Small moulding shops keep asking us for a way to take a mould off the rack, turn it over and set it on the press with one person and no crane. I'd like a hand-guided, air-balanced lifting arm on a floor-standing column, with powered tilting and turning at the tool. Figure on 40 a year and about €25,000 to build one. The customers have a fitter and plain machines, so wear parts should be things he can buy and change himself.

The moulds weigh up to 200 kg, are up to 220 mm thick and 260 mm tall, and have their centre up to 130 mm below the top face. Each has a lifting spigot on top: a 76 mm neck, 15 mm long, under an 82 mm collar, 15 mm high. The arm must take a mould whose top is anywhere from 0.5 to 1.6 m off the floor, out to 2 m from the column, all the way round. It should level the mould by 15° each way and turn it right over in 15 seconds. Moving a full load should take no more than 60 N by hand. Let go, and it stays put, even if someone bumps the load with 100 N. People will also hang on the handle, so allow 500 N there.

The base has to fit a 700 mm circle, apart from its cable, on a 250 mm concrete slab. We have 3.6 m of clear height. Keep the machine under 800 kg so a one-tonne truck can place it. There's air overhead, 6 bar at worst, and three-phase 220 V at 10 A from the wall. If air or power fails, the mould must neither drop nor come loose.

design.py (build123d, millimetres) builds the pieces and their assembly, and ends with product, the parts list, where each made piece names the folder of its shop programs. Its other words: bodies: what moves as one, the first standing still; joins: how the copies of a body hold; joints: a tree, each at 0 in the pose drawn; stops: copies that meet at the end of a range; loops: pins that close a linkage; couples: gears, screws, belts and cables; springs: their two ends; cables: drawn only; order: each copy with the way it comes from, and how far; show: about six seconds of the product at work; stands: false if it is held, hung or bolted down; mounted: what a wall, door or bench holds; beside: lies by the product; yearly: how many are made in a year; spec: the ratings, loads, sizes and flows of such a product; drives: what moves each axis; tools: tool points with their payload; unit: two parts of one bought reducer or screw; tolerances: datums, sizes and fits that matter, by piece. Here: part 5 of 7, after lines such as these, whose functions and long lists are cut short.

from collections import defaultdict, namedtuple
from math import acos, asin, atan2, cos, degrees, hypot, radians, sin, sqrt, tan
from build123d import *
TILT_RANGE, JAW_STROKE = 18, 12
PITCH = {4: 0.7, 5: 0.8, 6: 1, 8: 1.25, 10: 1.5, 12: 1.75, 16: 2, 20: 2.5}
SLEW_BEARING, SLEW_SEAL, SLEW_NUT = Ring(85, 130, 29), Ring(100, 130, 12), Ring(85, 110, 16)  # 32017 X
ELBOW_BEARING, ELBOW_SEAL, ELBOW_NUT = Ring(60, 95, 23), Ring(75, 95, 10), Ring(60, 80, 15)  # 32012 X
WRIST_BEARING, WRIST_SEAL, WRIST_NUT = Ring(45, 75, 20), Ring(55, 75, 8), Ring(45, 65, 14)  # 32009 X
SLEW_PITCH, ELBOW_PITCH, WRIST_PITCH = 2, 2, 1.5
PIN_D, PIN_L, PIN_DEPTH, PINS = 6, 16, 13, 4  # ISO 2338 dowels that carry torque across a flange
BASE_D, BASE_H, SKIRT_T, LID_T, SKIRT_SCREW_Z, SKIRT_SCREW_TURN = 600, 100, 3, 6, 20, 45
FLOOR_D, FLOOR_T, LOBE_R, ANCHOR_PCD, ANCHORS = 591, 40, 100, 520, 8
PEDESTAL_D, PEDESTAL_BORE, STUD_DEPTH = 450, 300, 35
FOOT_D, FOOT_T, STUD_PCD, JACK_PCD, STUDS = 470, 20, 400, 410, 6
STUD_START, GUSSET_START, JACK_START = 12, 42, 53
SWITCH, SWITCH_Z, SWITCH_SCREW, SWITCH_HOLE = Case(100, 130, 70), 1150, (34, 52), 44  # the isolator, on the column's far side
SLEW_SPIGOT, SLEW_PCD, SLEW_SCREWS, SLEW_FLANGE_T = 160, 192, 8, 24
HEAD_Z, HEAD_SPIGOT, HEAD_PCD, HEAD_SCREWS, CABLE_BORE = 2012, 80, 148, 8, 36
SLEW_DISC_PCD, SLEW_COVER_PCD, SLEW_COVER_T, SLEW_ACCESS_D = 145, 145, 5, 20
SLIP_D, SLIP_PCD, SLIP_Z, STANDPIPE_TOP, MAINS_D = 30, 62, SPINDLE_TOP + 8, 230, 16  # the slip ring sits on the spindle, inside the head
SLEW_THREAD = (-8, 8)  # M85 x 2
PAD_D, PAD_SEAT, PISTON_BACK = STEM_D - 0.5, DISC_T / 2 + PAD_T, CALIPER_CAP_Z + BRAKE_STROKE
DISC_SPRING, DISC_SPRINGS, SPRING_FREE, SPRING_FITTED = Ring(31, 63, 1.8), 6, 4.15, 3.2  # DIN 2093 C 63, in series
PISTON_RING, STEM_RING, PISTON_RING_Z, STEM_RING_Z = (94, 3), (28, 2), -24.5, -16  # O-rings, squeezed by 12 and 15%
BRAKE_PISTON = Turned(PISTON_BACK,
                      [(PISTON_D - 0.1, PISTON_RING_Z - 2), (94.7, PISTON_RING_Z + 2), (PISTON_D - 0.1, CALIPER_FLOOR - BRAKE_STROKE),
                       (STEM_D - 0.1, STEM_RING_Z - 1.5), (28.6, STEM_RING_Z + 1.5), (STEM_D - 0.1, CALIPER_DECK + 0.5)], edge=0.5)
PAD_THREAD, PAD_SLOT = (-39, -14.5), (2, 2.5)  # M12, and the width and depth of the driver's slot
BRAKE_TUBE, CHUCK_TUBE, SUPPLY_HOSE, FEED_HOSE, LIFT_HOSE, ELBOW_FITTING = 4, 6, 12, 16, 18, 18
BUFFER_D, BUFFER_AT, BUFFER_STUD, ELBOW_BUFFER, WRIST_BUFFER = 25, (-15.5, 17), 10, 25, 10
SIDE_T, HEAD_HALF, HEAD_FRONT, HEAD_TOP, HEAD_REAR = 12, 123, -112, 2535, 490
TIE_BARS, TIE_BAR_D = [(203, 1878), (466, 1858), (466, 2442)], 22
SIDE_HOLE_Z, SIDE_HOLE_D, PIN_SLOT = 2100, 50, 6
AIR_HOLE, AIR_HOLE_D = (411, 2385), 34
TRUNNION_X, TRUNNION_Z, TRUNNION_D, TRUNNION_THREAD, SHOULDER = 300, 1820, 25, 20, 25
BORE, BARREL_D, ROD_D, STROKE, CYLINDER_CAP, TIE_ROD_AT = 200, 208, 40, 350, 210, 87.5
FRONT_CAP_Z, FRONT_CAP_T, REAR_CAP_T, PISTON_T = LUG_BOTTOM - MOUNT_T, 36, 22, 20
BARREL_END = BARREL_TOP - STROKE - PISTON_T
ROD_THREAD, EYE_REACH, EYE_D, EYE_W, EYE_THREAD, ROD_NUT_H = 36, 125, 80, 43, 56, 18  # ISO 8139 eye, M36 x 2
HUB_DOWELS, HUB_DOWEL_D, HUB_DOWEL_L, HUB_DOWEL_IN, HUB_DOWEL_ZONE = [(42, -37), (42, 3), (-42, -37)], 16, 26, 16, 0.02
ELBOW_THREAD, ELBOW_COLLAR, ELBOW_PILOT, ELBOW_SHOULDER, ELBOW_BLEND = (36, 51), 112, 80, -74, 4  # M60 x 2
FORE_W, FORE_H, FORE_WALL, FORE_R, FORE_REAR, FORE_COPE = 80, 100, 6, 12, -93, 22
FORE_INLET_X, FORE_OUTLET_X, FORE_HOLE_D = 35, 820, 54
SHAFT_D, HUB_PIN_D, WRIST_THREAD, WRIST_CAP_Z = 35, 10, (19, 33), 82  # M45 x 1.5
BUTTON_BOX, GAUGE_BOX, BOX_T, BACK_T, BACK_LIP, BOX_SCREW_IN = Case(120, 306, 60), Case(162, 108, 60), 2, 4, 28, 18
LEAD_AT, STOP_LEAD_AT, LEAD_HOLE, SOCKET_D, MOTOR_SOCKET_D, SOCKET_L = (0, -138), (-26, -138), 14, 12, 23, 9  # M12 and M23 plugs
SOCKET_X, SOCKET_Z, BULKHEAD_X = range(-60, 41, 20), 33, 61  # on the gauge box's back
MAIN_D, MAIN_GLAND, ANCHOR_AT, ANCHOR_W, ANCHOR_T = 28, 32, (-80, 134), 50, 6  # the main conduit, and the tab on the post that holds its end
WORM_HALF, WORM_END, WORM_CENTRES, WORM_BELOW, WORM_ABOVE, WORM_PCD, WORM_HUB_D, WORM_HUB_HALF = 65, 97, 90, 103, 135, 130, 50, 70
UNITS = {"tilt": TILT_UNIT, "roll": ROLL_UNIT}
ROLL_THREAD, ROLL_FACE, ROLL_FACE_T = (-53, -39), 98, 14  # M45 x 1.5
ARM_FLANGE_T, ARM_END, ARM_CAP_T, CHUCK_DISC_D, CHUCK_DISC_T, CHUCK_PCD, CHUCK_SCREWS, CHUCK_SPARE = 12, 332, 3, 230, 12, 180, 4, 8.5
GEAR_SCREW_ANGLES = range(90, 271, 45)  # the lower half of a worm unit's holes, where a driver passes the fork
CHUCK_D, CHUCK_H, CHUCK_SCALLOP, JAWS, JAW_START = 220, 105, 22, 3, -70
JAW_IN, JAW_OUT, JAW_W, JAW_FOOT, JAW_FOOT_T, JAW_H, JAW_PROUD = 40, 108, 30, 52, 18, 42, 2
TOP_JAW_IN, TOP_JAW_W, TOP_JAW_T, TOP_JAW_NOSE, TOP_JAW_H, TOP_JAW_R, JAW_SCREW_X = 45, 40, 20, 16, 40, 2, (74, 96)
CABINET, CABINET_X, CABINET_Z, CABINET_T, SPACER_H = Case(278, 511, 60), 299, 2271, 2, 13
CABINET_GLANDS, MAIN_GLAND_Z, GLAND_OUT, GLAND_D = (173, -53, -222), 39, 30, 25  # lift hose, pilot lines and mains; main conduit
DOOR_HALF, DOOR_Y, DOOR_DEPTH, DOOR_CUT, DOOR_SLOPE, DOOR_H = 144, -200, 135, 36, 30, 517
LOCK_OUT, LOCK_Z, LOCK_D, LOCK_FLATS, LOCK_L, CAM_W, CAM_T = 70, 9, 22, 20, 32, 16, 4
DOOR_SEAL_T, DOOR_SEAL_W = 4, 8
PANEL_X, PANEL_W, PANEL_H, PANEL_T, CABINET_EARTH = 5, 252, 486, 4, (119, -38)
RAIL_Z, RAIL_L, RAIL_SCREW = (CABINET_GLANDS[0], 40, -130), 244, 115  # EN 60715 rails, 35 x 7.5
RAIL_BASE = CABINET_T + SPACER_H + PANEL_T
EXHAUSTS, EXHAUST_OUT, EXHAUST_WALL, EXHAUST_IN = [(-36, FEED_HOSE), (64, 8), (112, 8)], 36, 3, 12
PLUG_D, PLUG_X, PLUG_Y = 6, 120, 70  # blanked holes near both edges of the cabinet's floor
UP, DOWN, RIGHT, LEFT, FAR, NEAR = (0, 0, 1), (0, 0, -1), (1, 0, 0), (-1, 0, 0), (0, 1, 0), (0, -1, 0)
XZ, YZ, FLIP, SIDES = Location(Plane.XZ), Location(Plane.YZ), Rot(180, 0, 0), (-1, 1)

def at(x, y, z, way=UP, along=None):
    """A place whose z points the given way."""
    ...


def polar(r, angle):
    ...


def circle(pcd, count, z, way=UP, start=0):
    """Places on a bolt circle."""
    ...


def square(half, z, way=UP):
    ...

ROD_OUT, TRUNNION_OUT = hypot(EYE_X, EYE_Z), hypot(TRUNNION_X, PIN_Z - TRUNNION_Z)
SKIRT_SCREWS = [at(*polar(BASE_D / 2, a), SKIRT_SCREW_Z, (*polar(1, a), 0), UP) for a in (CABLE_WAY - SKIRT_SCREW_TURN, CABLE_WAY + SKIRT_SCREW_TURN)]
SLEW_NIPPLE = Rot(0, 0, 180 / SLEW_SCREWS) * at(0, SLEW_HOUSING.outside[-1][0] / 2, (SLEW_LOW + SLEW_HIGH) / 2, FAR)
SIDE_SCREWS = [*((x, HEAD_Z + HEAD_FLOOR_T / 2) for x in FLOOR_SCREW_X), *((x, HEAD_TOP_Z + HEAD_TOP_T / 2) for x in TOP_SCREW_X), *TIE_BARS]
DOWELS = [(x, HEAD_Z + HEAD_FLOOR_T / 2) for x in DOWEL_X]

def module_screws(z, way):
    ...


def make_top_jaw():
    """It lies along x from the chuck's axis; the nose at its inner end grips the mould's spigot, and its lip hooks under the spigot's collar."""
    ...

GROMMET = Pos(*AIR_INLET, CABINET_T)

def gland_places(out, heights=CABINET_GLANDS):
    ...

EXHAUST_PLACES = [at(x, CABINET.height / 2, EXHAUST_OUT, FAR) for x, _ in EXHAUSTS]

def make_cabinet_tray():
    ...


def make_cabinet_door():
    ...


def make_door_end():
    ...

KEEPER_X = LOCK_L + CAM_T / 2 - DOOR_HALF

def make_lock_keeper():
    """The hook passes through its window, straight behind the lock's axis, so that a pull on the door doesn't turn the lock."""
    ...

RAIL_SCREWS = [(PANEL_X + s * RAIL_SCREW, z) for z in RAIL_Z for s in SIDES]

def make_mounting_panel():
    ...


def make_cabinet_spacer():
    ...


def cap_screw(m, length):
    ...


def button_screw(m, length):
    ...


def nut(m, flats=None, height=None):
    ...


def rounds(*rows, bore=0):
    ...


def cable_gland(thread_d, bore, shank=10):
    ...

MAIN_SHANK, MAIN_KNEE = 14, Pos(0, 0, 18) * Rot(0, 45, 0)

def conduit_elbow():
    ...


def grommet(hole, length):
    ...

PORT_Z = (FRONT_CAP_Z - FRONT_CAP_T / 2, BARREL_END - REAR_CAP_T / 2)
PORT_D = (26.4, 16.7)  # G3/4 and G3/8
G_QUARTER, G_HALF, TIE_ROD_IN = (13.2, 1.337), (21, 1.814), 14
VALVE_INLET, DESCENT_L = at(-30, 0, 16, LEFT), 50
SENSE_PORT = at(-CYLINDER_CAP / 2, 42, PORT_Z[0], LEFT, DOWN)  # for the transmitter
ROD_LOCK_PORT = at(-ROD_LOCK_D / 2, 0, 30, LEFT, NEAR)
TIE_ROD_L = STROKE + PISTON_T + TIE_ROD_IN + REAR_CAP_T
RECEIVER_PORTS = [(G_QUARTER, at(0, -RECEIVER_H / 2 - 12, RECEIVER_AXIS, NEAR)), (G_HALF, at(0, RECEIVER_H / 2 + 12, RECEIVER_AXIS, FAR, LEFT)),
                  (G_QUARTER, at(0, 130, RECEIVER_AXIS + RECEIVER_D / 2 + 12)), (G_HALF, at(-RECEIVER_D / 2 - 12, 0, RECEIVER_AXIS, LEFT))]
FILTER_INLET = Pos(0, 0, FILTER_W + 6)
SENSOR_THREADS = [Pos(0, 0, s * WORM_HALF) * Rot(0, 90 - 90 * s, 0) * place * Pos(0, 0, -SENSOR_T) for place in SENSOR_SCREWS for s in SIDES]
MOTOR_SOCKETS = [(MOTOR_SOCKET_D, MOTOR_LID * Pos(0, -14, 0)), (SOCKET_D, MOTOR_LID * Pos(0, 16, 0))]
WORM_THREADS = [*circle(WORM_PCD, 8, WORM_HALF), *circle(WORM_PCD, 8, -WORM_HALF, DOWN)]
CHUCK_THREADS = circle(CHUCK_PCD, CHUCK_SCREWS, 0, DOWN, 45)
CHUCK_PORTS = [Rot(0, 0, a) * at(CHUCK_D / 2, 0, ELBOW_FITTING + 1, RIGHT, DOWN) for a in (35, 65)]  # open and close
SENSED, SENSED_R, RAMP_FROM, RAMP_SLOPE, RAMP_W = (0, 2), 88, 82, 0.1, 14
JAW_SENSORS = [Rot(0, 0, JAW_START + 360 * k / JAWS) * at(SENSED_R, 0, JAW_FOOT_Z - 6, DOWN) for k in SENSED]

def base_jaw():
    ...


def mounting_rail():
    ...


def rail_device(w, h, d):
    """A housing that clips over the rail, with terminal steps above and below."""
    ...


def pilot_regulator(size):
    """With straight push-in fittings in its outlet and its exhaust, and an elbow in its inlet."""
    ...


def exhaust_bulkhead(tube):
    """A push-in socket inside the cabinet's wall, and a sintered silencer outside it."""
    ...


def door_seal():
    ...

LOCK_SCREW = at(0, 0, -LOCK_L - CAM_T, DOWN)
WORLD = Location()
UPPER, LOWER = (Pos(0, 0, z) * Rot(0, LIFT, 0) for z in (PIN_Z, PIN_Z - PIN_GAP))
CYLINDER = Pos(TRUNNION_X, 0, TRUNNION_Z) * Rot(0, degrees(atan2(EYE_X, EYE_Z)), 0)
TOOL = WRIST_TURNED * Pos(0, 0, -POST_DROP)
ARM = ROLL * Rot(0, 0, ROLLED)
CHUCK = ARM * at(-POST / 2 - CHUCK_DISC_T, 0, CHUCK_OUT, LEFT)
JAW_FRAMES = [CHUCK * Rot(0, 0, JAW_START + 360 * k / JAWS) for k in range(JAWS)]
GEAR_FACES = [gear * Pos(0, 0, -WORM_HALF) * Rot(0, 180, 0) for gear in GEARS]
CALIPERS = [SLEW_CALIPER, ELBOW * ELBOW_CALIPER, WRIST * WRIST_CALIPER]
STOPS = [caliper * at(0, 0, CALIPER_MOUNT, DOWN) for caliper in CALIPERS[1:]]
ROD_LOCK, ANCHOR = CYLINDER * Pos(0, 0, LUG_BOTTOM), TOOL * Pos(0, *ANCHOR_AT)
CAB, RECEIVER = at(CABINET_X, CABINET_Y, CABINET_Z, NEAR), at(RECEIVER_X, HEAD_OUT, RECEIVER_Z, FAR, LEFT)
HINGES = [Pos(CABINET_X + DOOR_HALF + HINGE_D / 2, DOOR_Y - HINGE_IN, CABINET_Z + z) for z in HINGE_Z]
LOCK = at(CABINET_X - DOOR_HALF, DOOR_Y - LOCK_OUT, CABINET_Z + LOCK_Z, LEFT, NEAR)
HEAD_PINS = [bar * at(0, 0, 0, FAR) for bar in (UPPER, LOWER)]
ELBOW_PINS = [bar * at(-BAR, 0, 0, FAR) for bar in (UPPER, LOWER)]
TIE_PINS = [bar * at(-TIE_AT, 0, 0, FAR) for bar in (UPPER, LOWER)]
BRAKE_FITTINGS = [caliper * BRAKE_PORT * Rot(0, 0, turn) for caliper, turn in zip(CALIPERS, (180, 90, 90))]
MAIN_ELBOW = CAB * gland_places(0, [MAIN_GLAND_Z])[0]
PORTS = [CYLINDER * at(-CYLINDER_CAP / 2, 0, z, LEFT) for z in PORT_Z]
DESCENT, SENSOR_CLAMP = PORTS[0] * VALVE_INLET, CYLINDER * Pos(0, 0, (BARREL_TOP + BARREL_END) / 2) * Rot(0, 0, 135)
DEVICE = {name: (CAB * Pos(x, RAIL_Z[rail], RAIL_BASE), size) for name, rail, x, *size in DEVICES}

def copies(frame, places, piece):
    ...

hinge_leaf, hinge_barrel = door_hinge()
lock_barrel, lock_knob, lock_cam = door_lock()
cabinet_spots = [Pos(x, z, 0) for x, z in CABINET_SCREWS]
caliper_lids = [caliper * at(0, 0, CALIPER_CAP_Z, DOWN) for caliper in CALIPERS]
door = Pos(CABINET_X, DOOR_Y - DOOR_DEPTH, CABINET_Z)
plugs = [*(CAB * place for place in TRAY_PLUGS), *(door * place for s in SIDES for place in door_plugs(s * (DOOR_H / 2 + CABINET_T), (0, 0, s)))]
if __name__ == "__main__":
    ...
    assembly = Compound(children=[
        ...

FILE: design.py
        *copies(WORLD, JAW_FRAMES, base_jaw()),  # Base jaw
        *copies(WORLD, [jaw * Pos(0, 0, CHUCK_H + JAW_PROUD) for jaw in JAW_FRAMES], make_top_jaw()),  # Top jaw
        *copies(WORLD, [jaw * Pos(x, 0, CHUCK_H + JAW_PROUD + TOP_JAW_T - 10) for jaw in JAW_FRAMES for x in JAW_SCREW_X], cap_screw(10, 25)),  # Jaw screw

        CAB * make_cabinet_tray(),  # Cabinet tray-1
        *copies(CAB, [Pos(0, 0, z) * spot for z in (-SPACER_H, CABINET_T) for spot in cabinet_spots], make_cabinet_spacer()),  # Cabinet spacer
        CAB * Pos(0, 0, CABINET_T + SPACER_H) * make_mounting_panel(),  # Mounting panel-1
        *copies(CAB * Pos(0, 0, RAIL_BASE), cabinet_spots, cap_screw(8, 40)),  # Cabinet screw
        *copies(CAB, [Pos(PANEL_X, z, RAIL_BASE) for z in RAIL_Z], mounting_rail()),  # Mounting rail
        *copies(CAB, [Pos(x, z, RAIL_BASE + 1) for x, z in RAIL_SCREWS], button_screw(4, 6)),  # Rail screw
        DEVICE["Breaker"][0] * rail_device(*DEVICE["Breaker"][1]),  # Breaker-1
        DEVICE["Contactor"][0] * rail_device(*DEVICE["Contactor"][1]),  # Contactor-1
        DEVICE["Power supply"][0] * rail_device(*DEVICE["Power supply"][1]),  # Power supply-1
        DEVICE["Controller"][0] * rail_device(*DEVICE["Controller"][1]),  # Controller-1
        DEVICE["Safety relay"][0] * rail_device(*DEVICE["Safety relay"][1]),  # Safety relay-1
        DEVICE["Tilt inverter"][0] * rail_device(*DEVICE["Tilt inverter"][1]),  # Tilt inverter-1
        DEVICE["Roll inverter"][0] * rail_device(*DEVICE["Roll inverter"][1]),  # Roll inverter-1
        DEVICE["Valve island"][0] * rail_device(*DEVICE["Valve island"][1]),  # Valve island-1
        DEVICE["Load regulator"][0] * rail_device(*DEVICE["Load regulator"][1]),  # Load regulator-1
        DEVICE["Pilot regulator"][0] * pilot_regulator(DEVICE["Pilot regulator"][1]),  # Pilot regulator-1
        *copies(CAB, gland_places(0), cable_gland(GLAND_D, LIFT_HOSE + 3)),  # Cable gland
        *copies(CAB, [place * FLIP for place in gland_places(-CABINET_T)], nut(GLAND_D, 30, 6)),  # Gland nut
        CAB * EXHAUST_PLACES[0] * exhaust_bulkhead(EXHAUSTS[0][1]),  # Lift exhaust-1
        *copies(CAB, EXHAUST_PLACES[1:], exhaust_bulkhead(EXHAUSTS[1][1])),  # Valve exhaust
        MAIN_ELBOW * conduit_elbow(),  # Conduit elbow-1
        *copies(WORLD, [MAIN_ELBOW * at(0, 0, -CABINET_T, DOWN), ANCHOR * FLIP], nut(MAIN_GLAND, MAIN_GLAND + 5, 6)),  # Conduit nut
        CAB * Pos(0, 0, CABINET.depth - DOOR_SEAL_W) * door_seal(),  # Door seal-1
        CAB * GROMMET * grommet(AIR_HOLE_D, 8),  # Cabinet grommet-1
        CAB * Pos(KEEPER_X, LOCK_Z, RAIL_BASE) * Rot(0, 0, 180) * make_lock_keeper(),  # Lock keeper-1
        at(CABINET_X, DOOR_Y - DOOR_DEPTH, CABINET_Z, FAR, LEFT) * make_cabinet_door(),  # Cabinet door-1
        *copies(door, [Pos(0, 0, z) for z in (-DOOR_H / 2 - CABINET_T, DOOR_H / 2)], make_door_end()),  # Door end
        *copies(WORLD, plugs, rounds((PLUG_D + 0.4, -5, 0), (PLUG_D + 4, 0, 1.5))),  # Blanking plug
        *copies(WORLD, HINGES, hinge_leaf),  # Hinge leaf
        *copies(WORLD, HINGES, hinge_barrel),  # Hinge barrel
        LOCK * lock_barrel,  # Lock barrel-1
        LOCK * lock_knob,  # Lock knob-1
        LOCK * lock_cam,  # Lock cam-1
        LOCK * LOCK_SCREW * button_screw(5, 8),  # Lock screw-1
    ])


# ---------------------------------------------------------------- the product
def point(frame, x=0, y=0, z=0):
    return [round(v, 3) for v in (frame * Pos(x, y, z)).position]


def toward(frame, way=UP):
    return [round(v, 6) for v in (frame * Pos(*way)).position - frame.position]


def each(name, first, last=None):
    """Copies 1 to first, or first to last."""
    return [f"{name}-{k}" for k in (range(first, last + 1) if last else range(1, first + 1))]


def made(material, finish, *names):
    return {name: {"folder": name.lower().replace(" ", "_"), "material": material, "finish": finish} for name in names}


def bought(name, finish, material, grams, threads=()):
    return {"bought": name, "finish": finish, "material": material, "grams": grams, **({"threads": list(threads)} if threads else {})}


def thread(d, pitch, place, length, male=False):
    """A thread that runs down from a place."""
    return {"male": male, "d": d, "pitch": pitch, "from": point(place), "to": point(place, z=-length)}


def unit_piece(axis, name):
    """The two worm units are different articles, each with its own pieces."""
    return name if axis == "tilt" else f"Roll {name.lower()}"


def unit_copies(axis, *names):
    return [f"{unit_piece(axis, name)}-1" for name in names]


def gear_pieces(axis, article, rim, wheel_grams, middle_grams, first_grams, input_grams):
    return {unit_piece(axis, name): bought(article, *more) for name, *more in (
        ("Worm case", "#8e8d84 paint", "aluminium", 7000,
         [*(thread(10, 1.5, place, 20) for place in WORM_THREADS), *(thread(5, 0.8, place, 12) for place in SENSOR_THREADS)]),
        ("Worm cover", "black rubber", "steel", 40),
        ("Worm wheel", "bronze", rim, wheel_grams),
        ("Middle worm", BRIGHT, "steel", middle_grams),
        ("First case", "#b4b6b8 paint", "aluminium", first_grams),
        ("Input worm", BRIGHT, "steel", input_grams),
        ("Motor frame", "#85837c paint", "aluminium", 4600, [thread(d, 1, place * Pos(0, 0, SOCKET_L), SOCKET_L, True) for d, place in MOTOR_SOCKETS]),
        ("Motor cowl", "#9a9c9e paint", "steel", 550),
        ("Motor rotor", BRIGHT, "steel", 1800))}


YELLOW, ZINC, BLACK, BRIGHT = "#f2dc00 paint", "zinc steel", "blackened steel", "steel"
S235, S355, SHEET, ALLOY = "mild steel S235", "structural steel S355", "steel DC01", "alloy steel 42CrMo4"
CYLINDER_UNIT = (f"pneumatic tie-rod cylinder with short caps, built to order: bore {BORE}, stroke {STROKE}, body {FRONT_CAP_Z - BARREL_END + REAR_CAP_T} long, "
                 "ports G3/4 and M10 x 1 in front and G3/8 behind, long rod, low friction, magnetic piston, end buffers, 10 bar")
GEAR_MOTOR = "compact three-phase brake motor and encoder, 220 V 100 Hz 550 W S3 25% 2800 rpm"
TILT_GEAR, ROLL_GEAR = (
    f"double worm gearbox NMRV {unit.first.centres:03}/{WORM_CENTRES:03} with {GEAR_MOTOR}; output stage built to order: {unit.large.teeth} teeth of module "
    f"{unit.large.d / unit.large.teeth:g}, {unit.large.face} wide, spun-cast CuAl10Ni on a hardened and ground worm, mineral oil VG 680" for unit in UNITS.values())
CHUCK_UNIT = f"three-jaw chuck {CHUCK_D} with built-in double-acting pneumatic cylinder and safety springs, stroke {JAW_STROKE}, 27 kN at 6 bar"
pieces = {
    **made(S235, YELLOW, "Floor plate", "Pedestal", "Base skirt", "Base lid", "Head front", "Cable duct", "Forearm cap", "Arm cap", "Button box back",
           "Stop box back", "Gauge box back", "Isolator channel", "Conduit tab",
           "Handle half", "Cross bar", "Handle shelf", "Handle tab", "Brake bracket", "Shaft cap", "Elbow cap"),
    **made(S355, YELLOW, "Column foot", "Column tube", "Column gusset", "Column flange", "Near side", "Far side", "Head top", "Bar tube", "Head hub",
           "Elbow hub", "Tie sleeve",
           "Tail plate", "Root plate", "Near elbow plate", "Far elbow plate", "Elbow block", "Forearm tube", "Forearm flange", "Forearm rib", "Forearm doubler",
           "Wrist top plate",
           "Wrist bottom plate", "Wrist housing", "Post flange", "Post tube", "Fork cap", "Fork cheek", "Fork front", "Hanger", "Hanger foot", "Roll saddle",
           "Roll housing",
           "Arm flange", "Chuck arm", "Arm rib", "Chuck disc", "Guard rail", "Guard upright", "Brace"),
    **made(S355, ZINC, "Head floor", "Slew disc", "Elbow disc", "Wrist disc", "Pin strap", "Adjuster block", "Trunnion plate", "Trunnion lug", "Tie link",
           "Slew cover", "Standpipe", "Caliper cap", "Spring cup", "Stop block"),
    **made("steel C45", ZINC, "Slew housing", "Tie bar", "End washer", "Eye spacer", "Stop dog", "Wrist hub", "Wrist adapter", "Cabinet spacer", "Seal ring"),
    **made("steel C45", BLACK, "Tilt sleeve", "Tilt cover"),
    **made(ALLOY, ZINC, "Slew spindle", "Elbow spindle", "Wrist spindle", "Caliper guide", "Pad screw"),
    **made(ALLOY, BLACK, "Tilt shaft"),
    **made(ALLOY, YELLOW, "Roll shaft"),
    **made(ALLOY, "nickel", "Top jaw"),
    **made("hardened shaft steel", BRIGHT, "Head pin", "Elbow pin", "Tie pin", "Tail pin"),
    **made(SHEET, YELLOW, "Floor duct", "Button box", "Gauge box", "Cabinet tray", "Cabinet door", "Door end"),
    **made(S235, ZINC, "Mounting panel"),
    **made(SHEET, ZINC, "Lock keeper", "Sensor bracket"),
    **made(S235, "dark grey paint", "Gear shield"),
    **made("aluminium 6061-T6", "aluminium", "Caliper body", "Brake piston"),
    **made("phenolic laminate", "dark brown plastic", "Brake pad"),  # cut from phenolic friction sheet, friction 0.35
    "Hub pin": {"bought": "ISO2338 10x70"},
    "Head dowel": {"bought": "ISO2338 12x30", "finish": YELLOW},
    "Elbow dowel": {"bought": f"ISO2338 {HUB_DOWEL_D}x{HUB_DOWEL_L}"},
    "Torque dowel": {"bought": f"ISO2338 {PIN_D}x{PIN_L}"},
    **{name: {"bought": f"ORING {bore}x{cord}"} for name, (bore, cord) in (("Piston ring", PISTON_RING), ("Stem ring", STEM_RING))},
    **{name: {"bought": size, "finish": ZINC} for size, names in {
        "ROD M20x75": ["Column stud"], "ISO7089 M20": ["Anchor washer", "Stud washer"], "ISO7089 M12": ["Lug washer"], "ISO4032 M20": ["Anchor nut"],
        "ISO4035 M20": ["Trunnion nut"], "DIN1587 M20": ["Dome nut"], "ISO4032 M12": ["Jack nut", "Adjuster nut"], "ISO4035 M10": ["Dog nut"],
        "ISO4035 M12": ["Pad nut"], "ISO4762 M10x20": ["Dog screw"], "ISO4762 M12x25": ["Bracket screw"],
        "ISO4017 M12x35": ["Jack screw"], "ISO4017 M12x50": ["Lug screw"], "ISO4026 M12x70": ["Adjuster screw"], "ISO4026 M8x12": ["Hanger set screw"],
        "ISO7380 M4x6": ["Box screw", "Rail screw"], "ISO7380 M4x10": ["Module screw"], "ISO7380 M5x8": ["Lock screw"], "ISO7380 M6x12": ["Front screw"],
        "ISO7380 M6x16": ["Skirt screw"],
        "ISO10642 M4x12": ["Wrist disc screw"], "ISO10642 M6x16": ["Slew disc screw", "Elbow disc screw", "Caliper cap screw"],
        "ISO10642 M8x20": ["Shaft cap screw"], "ISO10642 M10x25": ["Tilt gear screw"], "ISO10642 M10x35": ["Stop block screw"],
        "ISO10642 M12x30": ["Elbow plate screw"],
        "ISO4762 M5x12": ["Slip ring screw", "Slew cover screw", "Sensor screw", "Isolator screw"], "ISO4762 M5x16": ["Elbow cap screw"],
        "ISO4762 M8x16": ["Receiver screw"], "ISO4762 M8x30": ["Tilt cover screw"], "ISO4762 M8x35": ["Block screw", "Sleeve screw"],
        "ISO4762 M8x40": ["Cabinet screw"], "ISO4762 M10x16": ["Wrist dog screw"],
        "ISO4762 M10x25": ["Hanger screw", "Arm screw", "Jaw screw"], "ISO4762 M10x30": ["Chuck screw"],
        "ISO4762 M10x35": ["Roll gear screw"], "ISO4762 M10x60": ["Wrist screw"], "ISO4762 M10x90": ["Caliper screw"],
        "ISO4762 M12x30": ["Side screw"], "ISO4762 M12x35": ["Elbow flange screw"], "ISO4762 M12x45": ["Slew screw", "Head floor screw"],
        "ISO4762 M16x60": ["Cylinder screw"]}.items() for name in names},
    # Each anchor goes 170 into the concrete, and is drawn and weighed down to the floor
    "Anchor stud": bought("resin anchor M20, class 8.8, 240 long, with its capsule", ZINC, "steel", 170, [thread(20, PITCH[20], WORLD, FLOOR_T + 30, True)]),
    "Pin bolt": bought("hexagon grease bolt M16 x 30, class 10.9, bored and tapped for a nipple", ZINC, "steel", 80,
                       [thread(16, PITCH[16], WORLD, 30, True), thread(6, PITCH[6], Pos(0, 0, 10), 8)]),
    "Slew cone": bought("tapered roller bearing 32017 X, 85 x 130 x 29", BRIGHT, "steel", 950),
    "Slew cup": bought("tapered roller bearing 32017 X, 85 x 130 x 29", BRIGHT, "steel", 400),
    "Elbow cone": bought("tapered roller bearing 32012 X, 60 x 95 x 23", BRIGHT, "steel", 410),
    "Elbow cup": bought("tapered roller bearing 32012 X, 60 x 95 x 23", BRIGHT, "steel", 180),
    "Wrist cone": bought("tapered roller bearing 32009 X, 45 x 75 x 20", BRIGHT, "steel", 230),
    "Wrist cup": bought("tapered roller bearing 32009 X, 45 x 75 x 20", BRIGHT, "steel", 110),
    "Tilt cone": bought("tapered roller bearing 32007 X, 35 x 62 x 18", BRIGHT, "steel", 150),

    "Tilt cup": bought("tapered roller bearing 32007 X, 35 x 62 x 18", BRIGHT, "steel", 75),
    "Nilos ring": bought("Nilos sealing ring 32007 XAV", ZINC, "steel", 6),
    "Tilt shim": bought("shim ring DIN 988 50 x 62, thickness chosen at assembly", BRIGHT, "steel", 8),
    "Head bearing": bought("spherical roller bearing 22207 E, 35 x 72 x 23", BRIGHT, "steel", 440),
    "Head washer": bought("shim ring DIN 988 35 x 45 x 1", BRIGHT, "steel", 5),
    "Pivot bearing": bought("needle roller bearing NK 35/30", BRIGHT, "steel", 105),
    "Tie bearing": bought("needle roller bearing HK 2520-2RS", BRIGHT, "steel", 33),
    "Grease nipple": bought("grease nipple DIN 71412 A M6", "brass", "brass", 3, [thread(6, 1, WORLD, 6, True)]),
    "Thrust washer": bought("thrust washer AS 3552", BRIGHT, "steel", 9),
    "Tie washer": bought("thrust washer AS 2542", BRIGHT, "steel", 7),
    "Trunnion bush": bought("flanged sintered bronze bush ISO 2795 25 x 32 x 20", "bronze", "sintered bronze", 52),
    "Slew seal": bought("radial shaft seal 100 x 130 x 12", "black rubber", "rubber NBR", 75),
    "Elbow seal": bought("radial shaft seal 75 x 95 x 10", "black rubber", "rubber NBR", 45),
    "Wrist seal": bought("radial shaft seal 55 x 75 x 8", "black rubber", "rubber NBR", 22),
    **{name: bought(f"locknut M{size.bore} x {pitch} with face holes and axial locking screws", BLACK, "steel", grams,
                    [thread(size.bore, pitch, Pos(0, 0, size.width), size.width)])
       for name, size, pitch, grams in (("Slew nut", SLEW_NUT, SLEW_PITCH, 450), ("Elbow nut", ELBOW_NUT, ELBOW_PITCH, 240), ("Wrist nut", WRIST_NUT, WRIST_PITCH, 170))},
    "Isolator": bought("enclosed three-pole isolator 400 V 16 A, IP65, for a padlock", "grey plastic", "PC", 450),
    "Isolator handle": bought("enclosed three-pole isolator 400 V 16 A, IP65, for a padlock", "#c0141e plastic", "PA6", 40),
    "Slip ring stator": bought("slip ring, 4 ways, 400 V 15 A", "black plastic", "aluminium", 300),
    "Slip ring rotor": bought("slip ring, 4 ways, 400 V 15 A", "black plastic", "aluminium", 150),
    "Brake spring": bought(f"stack of {DISC_SPRINGS} disc springs DIN 2093 C 63 in series, free length {DISC_SPRINGS * SPRING_FREE:.2f}, 3250 N", BLACK, "spring steel", 200),
    **{name: bought(f"stud buffer {BUFFER_D} x {height}, M8, polyurethane 90 Shore A", "black rubber", "TPU", grams, [thread(8, PITCH[8], WORLD, BUFFER_STUD, True)])
       for name, height, grams in (("Elbow buffer", ELBOW_BUFFER, 25), ("Wrist buffer", WRIST_BUFFER, 16))},
    **{name: bought(f"{kind} for {tube} mm tube", finish, "brass", grams, [thread(*port, WORLD, 6, True)]) for name, kind, port, tube, finish, grams in (
        ("Brake fitting", "push-in elbow M6", (6, 1), BRAKE_TUBE, "nickel", 10),
        ("Rod lock fitting", "push-in elbow M10 x 1", (10, 1), CHUCK_TUBE, "nickel", 18),
        ("Chuck fitting", "push-in tee M10 x 1 with a 4 mm branch,", (10, 1), CHUCK_TUBE, "#2a6fc0 plastic", 24),
        ("Chuck check valve", "pilot-operated check valve M10 x 1, banjo, with a 4 mm pilot socket,", (10, 1), CHUCK_TUBE, "#2a6fc0 plastic", 38),
        ("Supply fitting", "push-in elbow G1/2", G_HALF, SUPPLY_HOSE, "nickel", 70), ("Feed fitting", "push-in elbow G1/2", G_HALF, FEED_HOSE, "nickel", 80))},
    "Air receiver": bought("air receiver 10 l, 10 bar, with feet", YELLOW, "steel", 6000, [thread(*size, port, 14) for size, port in RECEIVER_PORTS]),
    "Safety valve": bought("safety relief valve G1/4, 8 bar", "brass", "brass", 50, [thread(*G_QUARTER, WORLD, 10, True)]),
    "Drain valve": bought("drain valve G1/4", "brass", "brass", 30, [thread(*G_QUARTER, WORLD, 10, True)]),
    "Filter regulator": bought("shut-off valve, filter regulator and check valve G1/2", "grey paint", "aluminium", 700,
                               [thread(*G_HALF, WORLD, 12, True), thread(*G_HALF, FILTER_INLET, 12)]),
    "Rod lock": bought(f"spring-applied rod lock for a {ROD_D} rod, ISO 15552 flange, holds 25 kN both ways, opens at 4 bar", "black paint", "aluminium", 9500,
                       [thread(10, 1, ROD_LOCK_PORT, 10)]),
    "Pressure transmitter": bought("pressure transmitter 10 bar, 24 V, M10 x 1", "nickel", "stainless steel 304", 70, [thread(10, 1, WORLD, 8, True)]),
    "Trunnion screw": bought("shoulder screw ISO 7379 25 x 25, M20", ZINC, "steel", 260, [thread(TRUNNION_THREAD, PITCH[20], Pos(0, 0, -SHOULDER), 27, True)]),
    "Cylinder front cap": bought(CYLINDER_UNIT, "black paint", "aluminium", 4300,
                                 [*(thread(16, 2, place, FRONT_CAP_T) for place in square(TIE_ROD_AT, FRONT_CAP_Z)),
                                  thread(PORT_D[0], 1.814, at(-CYLINDER_CAP / 2, 0, PORT_Z[0], LEFT), 16), thread(10, 1, SENSE_PORT, 10)]),
    "Cylinder rear cap": bought(CYLINDER_UNIT, "black paint", "aluminium", 2600,
                                [*(thread(16, 2, place, REAR_CAP_T) for place in square(TIE_ROD_AT, BARREL_END)),
                                 thread(PORT_D[1], 1.337, at(-CYLINDER_CAP / 2, 0, PORT_Z[1], LEFT), 16)]),
    "Cylinder barrel": bought(CYLINDER_UNIT, "aluminium", "aluminium", 2600),
    "Cylinder tie rod": bought(CYLINDER_UNIT, ZINC, "steel", 640, [thread(16, 2, WORLD, TIE_ROD_L, True)]),
    "Piston rod": bought(CYLINDER_UNIT, "chrome", "steel", 8500, [thread(ROD_THREAD, 2, Pos(0, 0, ROD_OUT - EYE_REACH - ROD_NUT_H + 72), 72, True)]),
    "Rod nut": bought("rod nut M36 x 2", ZINC, "steel", 230, [thread(ROD_THREAD, 2, Pos(0, 0, ROD_NUT_H), ROD_NUT_H)]),
    "Rod eye": bought("spherical rod eye ISO 8139, M36 x 2", ZINC, "steel", 1600, [thread(ROD_THREAD, 2, at(0, 0, -EYE_REACH, DOWN), EYE_THREAD)]),
    "Blocking valve": bought("pilot-operated check valve G3/4, banjo, inlet G1/2", "black paint", "aluminium", 90,
                             [thread(PORT_D[0], 1.814, WORLD, 14, True), thread(*G_HALF, VALVE_INLET, 13)]),
    "Descent valve": bought("excess-flow valve G1/2 with push-in socket, shuts at 1400 l/min, resets itself", "black paint", "aluminium", 60,
                            [thread(*G_HALF, WORLD, 12, True)]),
    "Lift sensor": bought(f"magnetic position sensor for cylinders, range {STROKE}, 24 V, 4 to 20 mA, with a tie-rod clip at each end", "aluminium", "aluminium", 280),
    "Silencer": bought("air fuse with silencer G3/8, shuts at 250 l/min", "dark grey paint", "brass", 30, [thread(PORT_D[1], 1.337, WORLD, 10, True)]),
    "Hanger key": bought("parallel key DIN 6885 B 16 x 10 x 45", BRIGHT, "steel", 56),
    "Tilt key": bought("parallel key DIN 6885 A 10 x 8 x 160", BRIGHT, "steel", 99),
    "Roll key": bought("parallel key DIN 6885 A 10 x 8 x 125", BRIGHT, "steel", 77),
    **gear_pieces("tilt", TILT_GEAR, "bronze CuAl10", 4600, 2400, 2300, 400),
    **gear_pieces("roll", ROLL_GEAR, "bronze CuAl10", 4300, 2200, 1500, 280),
    "Angle gauge": bought("pendulum angle gauge with magnet foot", "black plastic", "ABS", 110),
    "Angle dial": bought("pendulum angle gauge with magnet foot", "#c8c8c4 plastic", "ABS", 4),
    "Angle pointer": bought("pendulum angle gauge with magnet foot", "#c0281e plastic", "ABS", 1),
    "Home sensor": bought("inductive proximity switch M8, 24 V", "nickel", "brass", 15, [thread(8, 1, WORLD, 40, True)]),
    "Sensor nut": bought("thin nut M8 x 1", "nickel", "brass", 3, [thread(8, 1, Pos(0, 0, 4), 4)]),
    "Chuck body": bought(CHUCK_UNIT, "#4a4744 paint", "aluminium", 11900,
                         [*(thread(10, 1.5, place, 22) for place in CHUCK_THREADS), *(thread(10, 1, place, 10) for place in CHUCK_PORTS),
                          *(thread(8, 1, place, 6) for place in JAW_SENSORS)]),
    "Jaw sensor": bought("analogue inductive sensor M8, short, range 0 to 4 mm, 24 V, 4 to 20 mA", "black plastic", "brass", 10, [thread(8, 1, WORLD, 24, True)]),
    "Base jaw": bought(CHUCK_UNIT, BLACK, "steel", 850, [thread(10, 1.5, Pos(x, 0, CHUCK_H + JAW_PROUD), 20) for x in JAW_SCREW_X]),
    **{name: bought(kind, finish, "PA6", grams, [thread(22, 1, WORLD, 14, True)]) for name, kind, finish, grams in (
        ("Black button", "push button 22 mm, black, 24 V", "black plastic", 35), ("Red button", "push button 22 mm, red, 24 V", "#8c1414 plastic", 35),
        ("Amber button", "push button 22 mm, amber, 24 V", "#e89a28 plastic", 35), ("Green button", "push button 22 mm, green, 24 V", "#0f7a3c plastic", 35),
        ("Stop button", "emergency stop button 22 mm, 2 NC, 24 V", "#c0141e plastic", 50),
        ("Power lamp", "pilot lamp 22 mm, 24 V 0.5 W", "#7fc8a0 plastic", 25),
        ("Selector", "selector switch 22 mm, 24 V", "black plastic", 40))},
    "Button nut": bought("ring nut M22 x 1", "black plastic", "PA6", 2, [thread(22, 1, Pos(0, 0, 6), 6)]),
    "Bus module": bought("CANopen I/O module 24 V, 16 inputs, 2 analogue inputs, 4 outputs, 2 encoder counters, 6 keyed sockets", "grey plastic", "PA6", 130,
                         [*(thread(SOCKET_D, 1, at(x, SOCKET_Z, -SOCKET_L, DOWN), SOCKET_L, True) for x in SOCKET_X),
                          *(thread(4, PITCH[4], place, 10) for place in module_screws(BACK_T, DOWN))]),
    "Air bulkhead": bought("bulkhead push-in union for 4 mm tube, with clamp ring", "nickel", "brass", 14),
    "Box connector": bought("keyed panel connector, 12 ways, 24 V, with clamp ring", "nickel", "brass", 18,
                            [thread(SOCKET_D, 1, at(0, 0, -5 - SOCKET_L, DOWN), SOCKET_L, True)]),
    "Signal plug": bought("keyed plug M12 x 1, 12 ways, with cord grip", "black plastic", "PA6", 12, [thread(SOCKET_D, 1, Pos(0, 0, SOCKET_L), SOCKET_L - 1)]),
    "Motor plug": bought("keyed plug M23 x 1, 6 ways, 630 V 20 A, with cord grip", "black plastic", "zinc", 70,
                         [thread(MOTOR_SOCKET_D, 1, Pos(0, 0, SOCKET_L), SOCKET_L - 1)]),
    "Load meter": bought("digital panel meter 72 x 36 with clamp, 24 V 2 W", "black plastic", "ABS", 90),
    "Pressure gauge": bought("panel pressure gauge 50 mm with clamp, 10 bar", "black plastic", "steel", 80),
    "Gauge dial": bought("panel pressure gauge 50 mm with clamp, 10 bar", "#c8c8c4 plastic", "ABS", 2),
    "Mounting rail": bought("top-hat rail EN 60715 35 x 7.5", ZINC, "steel", 75),
    **{name: bought(f"{kind}, with rail clip", finish, material, grams) for name, kind, finish, material, grams in (
        ("Breaker", "three-pole circuit breaker 400 V 10 A", "white plastic", "PA6", 330),
        ("Contactor", "contactor 9 A, coil 24 V", "dark grey plastic", "PA6", 380),
        ("Power supply", "power supply 220 V to 24 V 60 W", "grey plastic", "PC", 330),
        ("Controller", "PLC 24 V with CANopen, 8 inputs, 12 outputs, 2 analogue inputs, 1 analogue output", "dark grey plastic", "PC", 450),
        ("Safety relay", "safety relay 24 V, two channels, 3 safety contacts", "#e8c800 plastic", "PA6", 200),
        *((f"{axis} inverter", "vector inverter 220 V 0.75 kW 4.2 A with brake output", "dark grey plastic", "PC", 1000) for axis in ("Tilt", "Roll")),
        ("Valve island", "valve island 24 V, 5 solenoid valves, with pressure switches and one piped exhaust", "aluminium", "aluminium", 650),
        ("Load regulator", "proportional pressure regulator G1/8, 0.05 to 8 bar, 24 V 4 W, set by 4 to 20 mA, piped exhaust", "aluminium", "aluminium", 250),
        ("Pilot regulator", "pilot-operated relieving regulator G3/4 with gauge port, piped exhaust and push-in fittings", "aluminium", "aluminium", 850))},
    **{name: bought(f"bulkhead push-in union for {tube} mm tube, with clamp ring and sintered exhaust silencer", "bronze", "brass", grams)
       for name, (_, tube), grams in (("Lift exhaust", EXHAUSTS[0], 75), ("Valve exhaust", EXHAUSTS[1], 25))},
    "Blanking plug": bought(f"push-in blanking plug {PLUG_D}", "grey rubber", "rubber EPDM", 0.4),
    "Cable gland": bought("conduit gland M25 x 1.5", "dark grey plastic", "PA6", 14, [thread(GLAND_D, 1.5, WORLD, 10, True)]),
    "Gland nut": bought("gland nut M25 x 1.5", "dark grey plastic", "PA6", 3, [thread(GLAND_D, 1.5, Pos(0, 0, 6), 6)]),
    "Conduit gland": bought("conduit gland M32 x 1.5", "black plastic", "PA6", 20, [thread(MAIN_GLAND, 1.5, WORLD, MAIN_SHANK, True)]),
    "Conduit elbow": bought("conduit gland M32 x 1.5, 45 degrees", "black plastic", "PA6", 32, [thread(MAIN_GLAND, 1.5, WORLD, MAIN_SHANK, True)]),
    "Conduit nut": bought("gland nut M32 x 1.5", "dark grey plastic", "PA6", 4, [thread(MAIN_GLAND, 1.5, Pos(0, 0, 6), 6)]),
    "Door seal": bought(f"self-adhesive sealing strip {DOOR_SEAL_W} x {DOOR_SEAL_T}", "black rubber", "foam", 10),
    **{f"{place} grommet": bought(f"push-in grommet {hole} x {length}", "black rubber", "rubber EPDM", grams) for place, hole, length, grams in (
        ("Mains", MAINS_D + 5, SLEW_COVER_T, 2), ("Side", AIR_HOLE_D, SIDE_T, 4), ("Cabinet", AIR_HOLE_D, 8, 3), ("Forearm", FORE_HOLE_D, FORE_WALL, 6),
        ("Column", SWITCH_HOLE, 24, 12), ("Conduit", SIDE_HOLE_D, SIDE_T, 7))},
    "Cord grip": bought("split cord grip block for a 16 mm lead", "black rubber", "rubber EPDM", 45),
    "Earth stud": bought("weld-on earth stud M6 with nut and toothed washer", ZINC, "steel", 8),
    "Duct bush": bought("edge bush for square tube 40 x 2", "black rubber", "rubber EPDM", 9),
    "Hinge leaf": bought("weld-on lift-off hinge 12 x 80", YELLOW, "steel", 110),
    "Hinge barrel": bought("weld-on lift-off hinge 12 x 80", YELLOW, "steel", 27),
    "Lock barrel": bought("quarter-turn cam lock with key and clip", "chrome", "zinc", 45),
    "Lock knob": bought("quarter-turn cam lock with key and clip", "chrome", "zinc", 45, [thread(5, PITCH[5], LOCK_SCREW, 12)]),
    "Lock cam": bought("hook cam for quarter-turn lock, 8 mm square", ZINC, "steel", 19),
}
for name, d, pitch, (low, high) in (("Slew spindle", SLEW_NUT.bore, SLEW_PITCH, SLEW_THREAD), ("Elbow spindle", ELBOW_NUT.bore, ELBOW_PITCH, ELBOW_THREAD),
                                    ("Wrist spindle", WRIST_NUT.bore, WRIST_PITCH, WRIST_THREAD), ("Roll shaft", WRIST_NUT.bore, WRIST_PITCH, ROLL_THREAD)):
    pieces[name]["threads"] = [thread(d, pitch, Pos(0, 0, high), high - low, True)]
pieces["Pad screw"]["threads"] = [thread(12, PITCH[12], Pos(0, 0, PAD_THREAD[1]), PAD_THREAD[1] - PAD_THREAD[0], True)]
pieces["Brake piston"]["threads"] = [thread(12, PITCH[12], at(0, 0, PISTON_BACK, DOWN), BRAKE_PISTON.outside[-1][1] - PISTON_BACK)]
pieces["Pedestal"]["threads"] = [thread(20, PITCH[20], place, STUD_DEPTH) for place in circle(STUD_PCD, STUDS, BASE_H - FLOOR_T, start=STUD_START)]

# Each step of the order also says which body its copies move with, and how they are joined to what is there.
bodies, joins = defaultdict(list, base=[]), []


def put(way=None, travel=60, join=None, path=None, **parts):
    names = [name for group in parts.values() for name in ([group] if isinstance(group, str) else group)]
    for body, group in parts.items():
        bodies[body.replace("_", " ")] += [group] if isinstance(group, str) else group
    if join:
        joins.extend([name, other, join[0]] for name in names for other in join[1:])
    return {"put": names, **({"path": path} if path else {"from": list(way), "travel": travel} if way else {})}


def moves(*legs):
    """A path of straight moves, each a way and a length."""
    return [[round(v * length, 2) for v in way] for way, length in legs]


def group(name, steps, way=None, travel=60, **more):
    """Built aside, then put as one."""
    return [{"group": name, "steps": steps}, {"put": [f"@{name}"], **({"from": list(way), "travel": travel} if way else {}), **more}]


def bearing(way, travel, inner, outer):
    """inner, outer: body, ring, and the seat that it is pressed on."""
    joins.extend([[ring_, seat, "press"] for _, ring_, *seats in (inner, outer) for seat in seats])
    return put(way, travel, **{body: ring_ for body, ring_, *_ in (inner, outer)})


def both_sides(body, name, first, travel, count=1, join=None, frame=WORLD, order=(NEAR, FAR)):
    return [put(toward(frame, way), travel, join, **{body: each(name, first + k * count, first + (k + 1) * count - 1)}) for k, way in enumerate(order)]


def close_pin(body, k):
    return [step for name in ("End washer", "Pin bolt", "Grease nipple") for step in both_sides(body, name, 2 * k - 1, 40, order=(FAR, NEAR))]


def caliper(k, link, axis):
    """It goes over the disc with air on, or with its cap still slack."""
    frame, body, brake = CALIPERS[k - 1], f"{axis}_caliper", f"{axis}_brake"
    under, out = toward(frame, DOWN), toward(frame, RIGHT)
    piston = [put(**{brake: f"Brake piston-{k}"}), put(under, 20, **{brake: f"Piston ring-{k}"}), put(toward(frame), 10, **{brake: f"Stem ring-{k}"}),
              put(toward(frame), 35, **{brake: f"Pad screw-{k}"}), put(under, 20, **{brake: f"Pad nut-{k}"}),
              put(toward(frame), 10, ("glue", f"Pad screw-{k}"), **{brake: f"Brake pad-{k + 3}"})]
    cap = [put(**{body: f"Caliper cap-{k}"}), put(under, 20, ("weld", f"Caliper cap-{k}"), **{body: f"Spring cup-{k}"})]
    return [*group(f"caliper {k}", [
        put(**{body: f"Caliper body-{k}"}), put(toward(frame, LEFT), 80, ("glue", f"Caliper body-{k}"), **{body: f"Brake pad-{k}"}),
        *group(f"piston {k}", piston, under, 40), put(under, 20, **{body: f"Brake spring-{k}"}), *group(f"cap {k}", cap, under, 30),
        put(under, 30, **{body: each("Caliper cap screw", 4 * k - 3, 4 * k)}), put(out, 15, **{body: f"Brake fitting-{k}"})], out, 130),
        *(put(under, 95, **{link: each(name, 2 * k - 1, 2 * k)}) for name in ("Caliper guide", "Caliper screw"))]


def stop_block(k, body, name):
    frame = STOPS[k - 1]
    return [put(toward(frame), 30, **{body: f"Stop block-{k}"}), put(toward(frame), 45, **{body: each("Stop block screw", 2 * k - 1, 2 * k)}),
            *both_sides(body, name, 1, 15, frame=frame)]


def bar(k, body, plate):
    frame, tube = (UPPER, LOWER)[k - 1], f"Bar tube-{k}"
    steps = [put(**{body: tube}), put(toward(frame, RIGHT), 60, ("weld", tube), **{body: f"Head hub-{k}"}),
             put(toward(frame, LEFT), 60, ("weld", tube), **{body: f"Elbow hub-{k}"}),
             put(NEAR, 100, ("weld", tube), **{body: f"Tie sleeve-{k}"}), *both_sides(body, plate, 1, 110, join=("weld", tube, f"Head hub-{k}"))]
    if frame is LOWER:
        steps.append(put(toward(frame, DOWN), 50, ("weld", tube), **{body: "Cable duct-1"}))
        steps += both_sides(body, "Duct bush", 1, 15, join=("press", "Cable duct-1"), frame=frame, order=(RIGHT, LEFT))
    for name, seat in (("Head bearing", "Head hub"), ("Pivot bearing", "Elbow hub"), ("Tie bearing", "Tie sleeve")):
        steps += both_sides(body, name, 2 * k - 1, 40, join=("press", f"{seat}-{k}"), order=(FAR, NEAR))
    return steps


def gear_motor(case, output, axis, path):
    """The gearbox and its motor, as they are delivered."""
    return put(path=path, **{case: unit_copies(axis, "Worm case", "Worm cover", "First case", "Motor frame", "Motor cowl"),
                             output: unit_copies(axis, "Worm wheel"),
                             f"{axis}_worm": unit_copies(axis, "Middle worm"), f"{axis}_rotor": unit_copies(axis, "Input worm", "Motor rotor")})


def shaft_end(k, case, output):
    out = toward(GEAR_FACES[k - 1])
    joins.extend([[f"Angle gauge-{k}", f"Shaft cap-{k}", "magnet"], [f"Angle dial-{k}", f"Angle gauge-{k}", "glue"]])
    return [put(out, 45, **{output: f"Shaft cap-{k}"}), put(out, 25, **{output: f"Shaft cap screw-{k}"}),
            put(out, 15, **{output: [f"Angle {name}-{k}" for name in ("gauge", "dial", "pointer")]}),
            put(DOWN, 40, **{case: f"Sensor bracket-{k}"}), put(out, 20, **{case: each("Sensor screw", 2 * k - 1, 2 * k)}),
            put(DOWN, 30, **{case: f"Home sensor-{k}"}),
            put(DOWN, 35, **{case: f"Sensor nut-{k}"})]


T_LEFT, T_RIGHT, T_NEAR, T_FAR = (toward(TOOL, way) for way in (LEFT, RIGHT, NEAR, FAR))
TO_JAWS, FROM_JAWS = toward(CHUCK), toward(CHUCK, DOWN)
ALONG_BAR, DOWN_ROD, UP_ROD = toward(UPPER, LEFT), toward(CYLINDER, DOWN), toward(CYLINDER)
OPERATORS = [each("Black button", 3) + ["Red button-1", "Amber button-1", "Green button-1"],
             each("Black button", 4, 6) + ["Stop button-1", "Power lamp-1", "Selector-1"]]

column = [
    put(base="Floor plate-1"), put(UP, 40, ("weld", "Floor plate-1"), base="Pedestal-1"), put(UP, 20, ("weld", "Floor plate-1"), base="Earth stud-1"),
    put(UP, 80, base=each("Anchor stud", ANCHORS)),
    put(UP, 40, base=each("Anchor washer", ANCHORS)), put(UP, 40, base=each("Anchor nut", ANCHORS)),
    put(UP, 50, ("press", "Floor plate-1"), base="Cord grip-1"),
    *group("base cover", [put(base="Base skirt-1"), put(UP, 20, ("weld", "Base skirt-1"), base="Base lid-1")], UP, 120),
    *(put(toward(place), 25, base=f"Skirt screw-{k}") for k, place in enumerate(SKIRT_SCREWS, 1)), put(UP, 50, base=each("Column stud", STUDS)),
    *group("column", [put(base="Column foot-1"), put(UP, 40, ("weld", "Column foot-1"), base="Column tube-1"),
                      *(put((*polar(1, GUSSET_START + 360 * k / STUDS), 0), 150, ("weld", "Column foot-1", "Column tube-1"), base=f"Column gusset-{k + 1}")
                        for k in range(STUDS)),
                      put(UP, 40, ("weld", "Column tube-1"), base="Column flange-1"), put(FAR, 40, ("weld", "Column tube-1"), base="Isolator channel-1")], UP, 80),
    put(UP, 20, base=each("Jack nut", STUDS)), put(UP, 45, base=each("Jack screw", STUDS)), put(UP, 40, base=each("Stud washer", STUDS)),
    put(UP, 40, base=each("Dome nut", STUDS)), put(UP, 60, base="Floor duct-1"),
    put(FAR, 30, ("press", "Isolator channel-1"), base="Column grommet-1"), put(FAR, 20, base=["Isolator-1", "Isolator handle-1"]),
    put(FAR, 85, base=each("Isolator screw", 4)),
    *group("slew unit", [
        put(base="Slew housing-1"), bearing(UP, 60, ("head", "Slew cone-1"), ("base", "Slew cup-1", "Slew housing-1")),
        put(UP, 25, ("press", "Slew housing-1"), base="Slew seal-1"), put(UP, 20, base="Slew disc-1"), put(UP, 25, base=each("Slew disc screw", 8)),
        put(UP, 230, head="Slew spindle-1"),
        bearing(DOWN, 60, ("head", "Slew cone-2"), ("base", "Slew cup-2", "Slew housing-1")), put(DOWN, 30, head="Slew nut-1"),
        *group("standpipe", [put(base="Slew cover-1"), put(UP, 20, ("weld", "Slew cover-1"), base="Standpipe-1"),
                             put(DOWN, 10, ("press", "Slew cover-1"), base="Mains grommet-1")], DOWN, 250),
        put(DOWN, 20, base=each("Slew cover screw", 4)), put(toward(SLEW_NIPPLE), 15, base="Grease nipple-15")], UP, 110),
    put(UP, 260, base=each("Slew screw", SLEW_SCREWS))]

head = [
    put(UP, 30, head="Head floor-1"), put(UP, 55, head=each("Head floor screw", HEAD_SCREWS)),
    put(UP, 70, head="Slip ring stator-1", base="Slip ring rotor-1"), put(UP, 70, head=each("Slip ring screw", 4)), *caliper(1, "head", "slew"),
    put(FAR, 40, head="Far side-1"), put(NEAR, 260, head=["Head top-1", *each("Tie bar", len(TIE_BARS))]),
    put(FAR, 40, head=each("Side screw", len(SIDE_SCREWS) + 1, 2 * len(SIDE_SCREWS))),
    put(NEAR, 40, head="Near side-1"), put(NEAR, 40, head=each("Side screw", len(SIDE_SCREWS))),
    *both_sides("head", "Head dowel", 1, 35, len(DOWELS), ("press", "Head floor-1")),
    put(FAR, 20, ("press", "Near side-1"), head=["Side grommet-1", "Conduit grommet-1"]), put(NEAR, 20, ("press", "Far side-1"), head="Side grommet-2"),
    *group("upper bar", [*bar(1, "upper_bar", "Tail plate"), put(DOWN_ROD, 100, rod="Rod eye-1"), put(UP_ROD, 80, upper_bar=each("Eye spacer", 2)),
                         put(NEAR, 120, upper_bar="Tail pin-1"), *close_pin("upper_bar", 7)], ALONG_BAR, 650),
    *group("lower bar", bar(2, "lower_bar", "Root plate"), path=[[-30, 0, -8], [-90, 0, -50], [-200, 0, -125]]),
    put(LEFT, 160, head=each("Head washer", 4)), put(NEAR, 320, head=each("Head pin", 2)), *both_sides("head", "Pin strap", 1, 35), *close_pin("head", 1),
    *close_pin("head", 2),
    *both_sides("head", "Adjuster block", 1, 30, 2), *both_sides("head", "Block screw", 1, 45, 4), put(UP, 50, head=each("Adjuster nut", 4)),
    *(put(way, 80, head=[f"Adjuster screw-{k}", f"Adjuster screw-{k + 2}"]) for k, way in ((1, LEFT), (2, RIGHT))),
    put(ALONG_BAR, 1350, head="Head front-1"), put(LEFT, 20, head=each("Front screw", 4)),
    *(put(way, 30, tie_links=[f"Tie washer-{k}", f"Tie washer-{k + 2}"]) for k, way in ((1, FAR), (2, NEAR))), put(NEAR, 120, tie_links=each("Tie pin", 2)),
    *both_sides("tie_links", "Tie link", 1, 25), *close_pin("tie_links", 5), *close_pin("tie_links", 6),
    *group("cylinder", [
        put(cylinder=["Cylinder barrel-1", "Cylinder front cap-1", "Cylinder rear cap-1", *each("Cylinder tie rod", 4)], rod="Piston rod-1"),
        put(UP_ROD, 720, cylinder="Trunnion plate-1"), put(UP_ROD, 720, cylinder="Rod lock-1"), put(UP_ROD, 70, cylinder=each("Cylinder screw", 4)),
        put(toward(PORTS[0]), 15, cylinder=["Rod lock fitting-1", "Pressure transmitter-1"]), put(UP_ROD, 40, cylinder=each("Trunnion lug", 2)),
        *(put(way, 30, ("press", f"Trunnion lug-{k}"), cylinder=f"Trunnion bush-{k}") for k, way in ((1, NEAR), (2, FAR))),
        put(DOWN_ROD, 15, cylinder=each("Lug washer", 4)), put(DOWN_ROD, 60, cylinder=each("Lug screw", 4)),
        put(toward(PORTS[0]), 25, cylinder="Blocking valve-1"), put(toward(DESCENT), 20, cylinder="Descent valve-1"),
        put(toward(SENSOR_CLAMP, NEAR), 40, ("clamp", "Cylinder tie rod-2"), cylinder="Lift sensor-1"),
        put(toward(PORTS[1]), 20, cylinder="Silencer-1"), put(UP_ROD, 80, rod="Rod nut-1")], DOWN_ROD,
        700),
    *both_sides("head", "Trunnion screw", 1, 60), *both_sides("head", "Trunnion nut", 1, 20, order=(FAR, NEAR)),
    *group("receiver", [put(head="Air receiver-1"), put(DOWN, 15, head="Drain valve-1"), put(FAR, 15, head="Safety valve-1"), put(UP, 15, head="Feed fitting-1"),
                        put(RIGHT, 20, head="Filter regulator-1"), put(RIGHT, 15, head="Supply fitting-1")], FAR, 30),
    put(FAR, 25, head=each("Receiver screw", 4))]

post = [
    put(post="Post tube-1"), put(UP, 20, ("weld", "Post tube-1"), post="Post flange-1"), put(DOWN, 20, ("weld", "Post tube-1"), post="Fork cap-1"),
    put(DOWN, 20, ("weld", "Fork cap-1"), post=each("Fork cheek", 2)), put(T_FAR, 20, ("weld", "Fork cheek-1", "Fork cheek-2"), post="Fork front-1"),
    put(T_NEAR, 30, ("weld", "Post tube-1"), post=each("Guard rail", 2)),
    put(T_NEAR, 30, ("weld", "Guard rail-1", "Guard rail-2"), post=each("Guard upright", 2)),
    put(T_NEAR, 30, ("weld", "Guard rail-1"), post=each("Brace", 2)),
    *(put(T_NEAR, 30, ("weld", f"Brace-{k}"), post=[f"Handle shelf-{k}", f"Handle tab-{k}"]) for k in (1, 2)),
    put(DOWN, 30, ("weld", "Handle shelf-1", "Handle shelf-2"), post="Cross bar-1"),
    put(T_NEAR, 70, ("weld", "Cross bar-1"), post=["Button box back-1", "Stop box back-1", "Gauge box back-1"]),
    put(T_NEAR, 40, ("weld", "Handle shelf-1", "Handle tab-1"), post="Handle half-1"),
    put(T_NEAR, 40, ("weld", "Handle shelf-2", "Handle tab-2", "Handle half-1"), post="Handle half-2"),
    put(T_NEAR, 30, ("weld", "Post tube-1"), post=["Earth stud-2", "Conduit tab-1"])]

cradle = [
    put(cradle="Roll housing-1"), put(UP, 40, ("weld", "Roll housing-1"), cradle="Roll saddle-1"), put(DOWN, 15, cradle="Grease nipple-18"),
    *group("hanger", [put(cradle="Hanger foot-1"), put(UP, 20, ("weld", "Hanger foot-1"), cradle="Hanger-1")], UP, 30),
    put(UP, 35, cradle=each("Hanger screw", 4)),
    bearing(T_FAR, 45, ("chuck_arm", "Wrist cone-3", "Roll shaft-1"), ("cradle", "Wrist cup-3", "Roll housing-1")),
    put(T_FAR, 20, ("press", "Roll housing-1"), cradle="Wrist seal-3"),
    put(T_FAR, 330, chuck_arm="Roll shaft-1"), bearing(T_NEAR, 220, ("chuck_arm", "Wrist cone-4"), ("cradle", "Wrist cup-4", "Roll housing-1")),
    put(T_NEAR, 200, chuck_arm="Wrist nut-2"), put(T_NEAR, 240, cradle="Gear shield-1"), put(toward(ARM, RIGHT), 15, chuck_arm="Roll key-1"),
    gear_motor("cradle", "chuck_arm", "roll", moves((T_NEAR, 190))), put(T_FAR, 45, cradle=each("Roll gear screw", len(GEAR_SCREW_ANGLES))),
    *shaft_end(2, "cradle", "chuck_arm"),
    *group("chuck arm", [put(chuck_arm="Chuck arm-1"), put(T_NEAR, 20, ("weld", "Chuck arm-1"), chuck_arm="Arm flange-1"),
                         put(T_FAR, 20, ("weld", "Chuck arm-1"), chuck_arm="Arm cap-1"),
                         put(TO_JAWS, 20, ("weld", "Chuck arm-1"), chuck_arm="Chuck disc-1"),
                         put(FROM_JAWS, 70, ("weld", "Chuck arm-1", "Chuck disc-1"), chuck_arm=each("Arm rib", 2))], T_FAR, 30),
    *(put(path=moves((T_FAR, 32), (toward(ARM, way), 100)), chuck_arm=each("Arm screw", 2 * k - 1, 2 * k)) for k, way in enumerate((NEAR, RIGHT, FAR), 1)),
    put(TO_JAWS, 30, chuck_arm="Chuck body-1", **{f"jaw_{k}": f"Base jaw-{k}" for k in range(1, JAWS + 1)}),
    put(FROM_JAWS, 40, chuck_arm=each("Chuck screw", CHUCK_SCREWS)),
    *(put(toward(CHUCK * port), 20, chuck_arm=name) for port, name in zip(CHUCK_PORTS, ("Chuck fitting-1", "Chuck check valve-1"))),
    *(put(path=moves((FROM_JAWS, lift), (toward(JAW_FRAMES[jaw], RIGHT), 40)), chuck_arm=name)
      for k, jaw in enumerate(SENSED, 1) for name, lift in ((f"Jaw sensor-{k}", 8), (f"Sensor nut-{k + 2}", 21))),
    put(TO_JAWS, 20, **{f"jaw_{k}": f"Top jaw-{k}" for k in range(1, JAWS + 1)}),
    put(TO_JAWS, 45, **{f"jaw_{k}": each("Jaw screw", 2 * k - 1, 2 * k) for k in range(1, JAWS + 1)})]
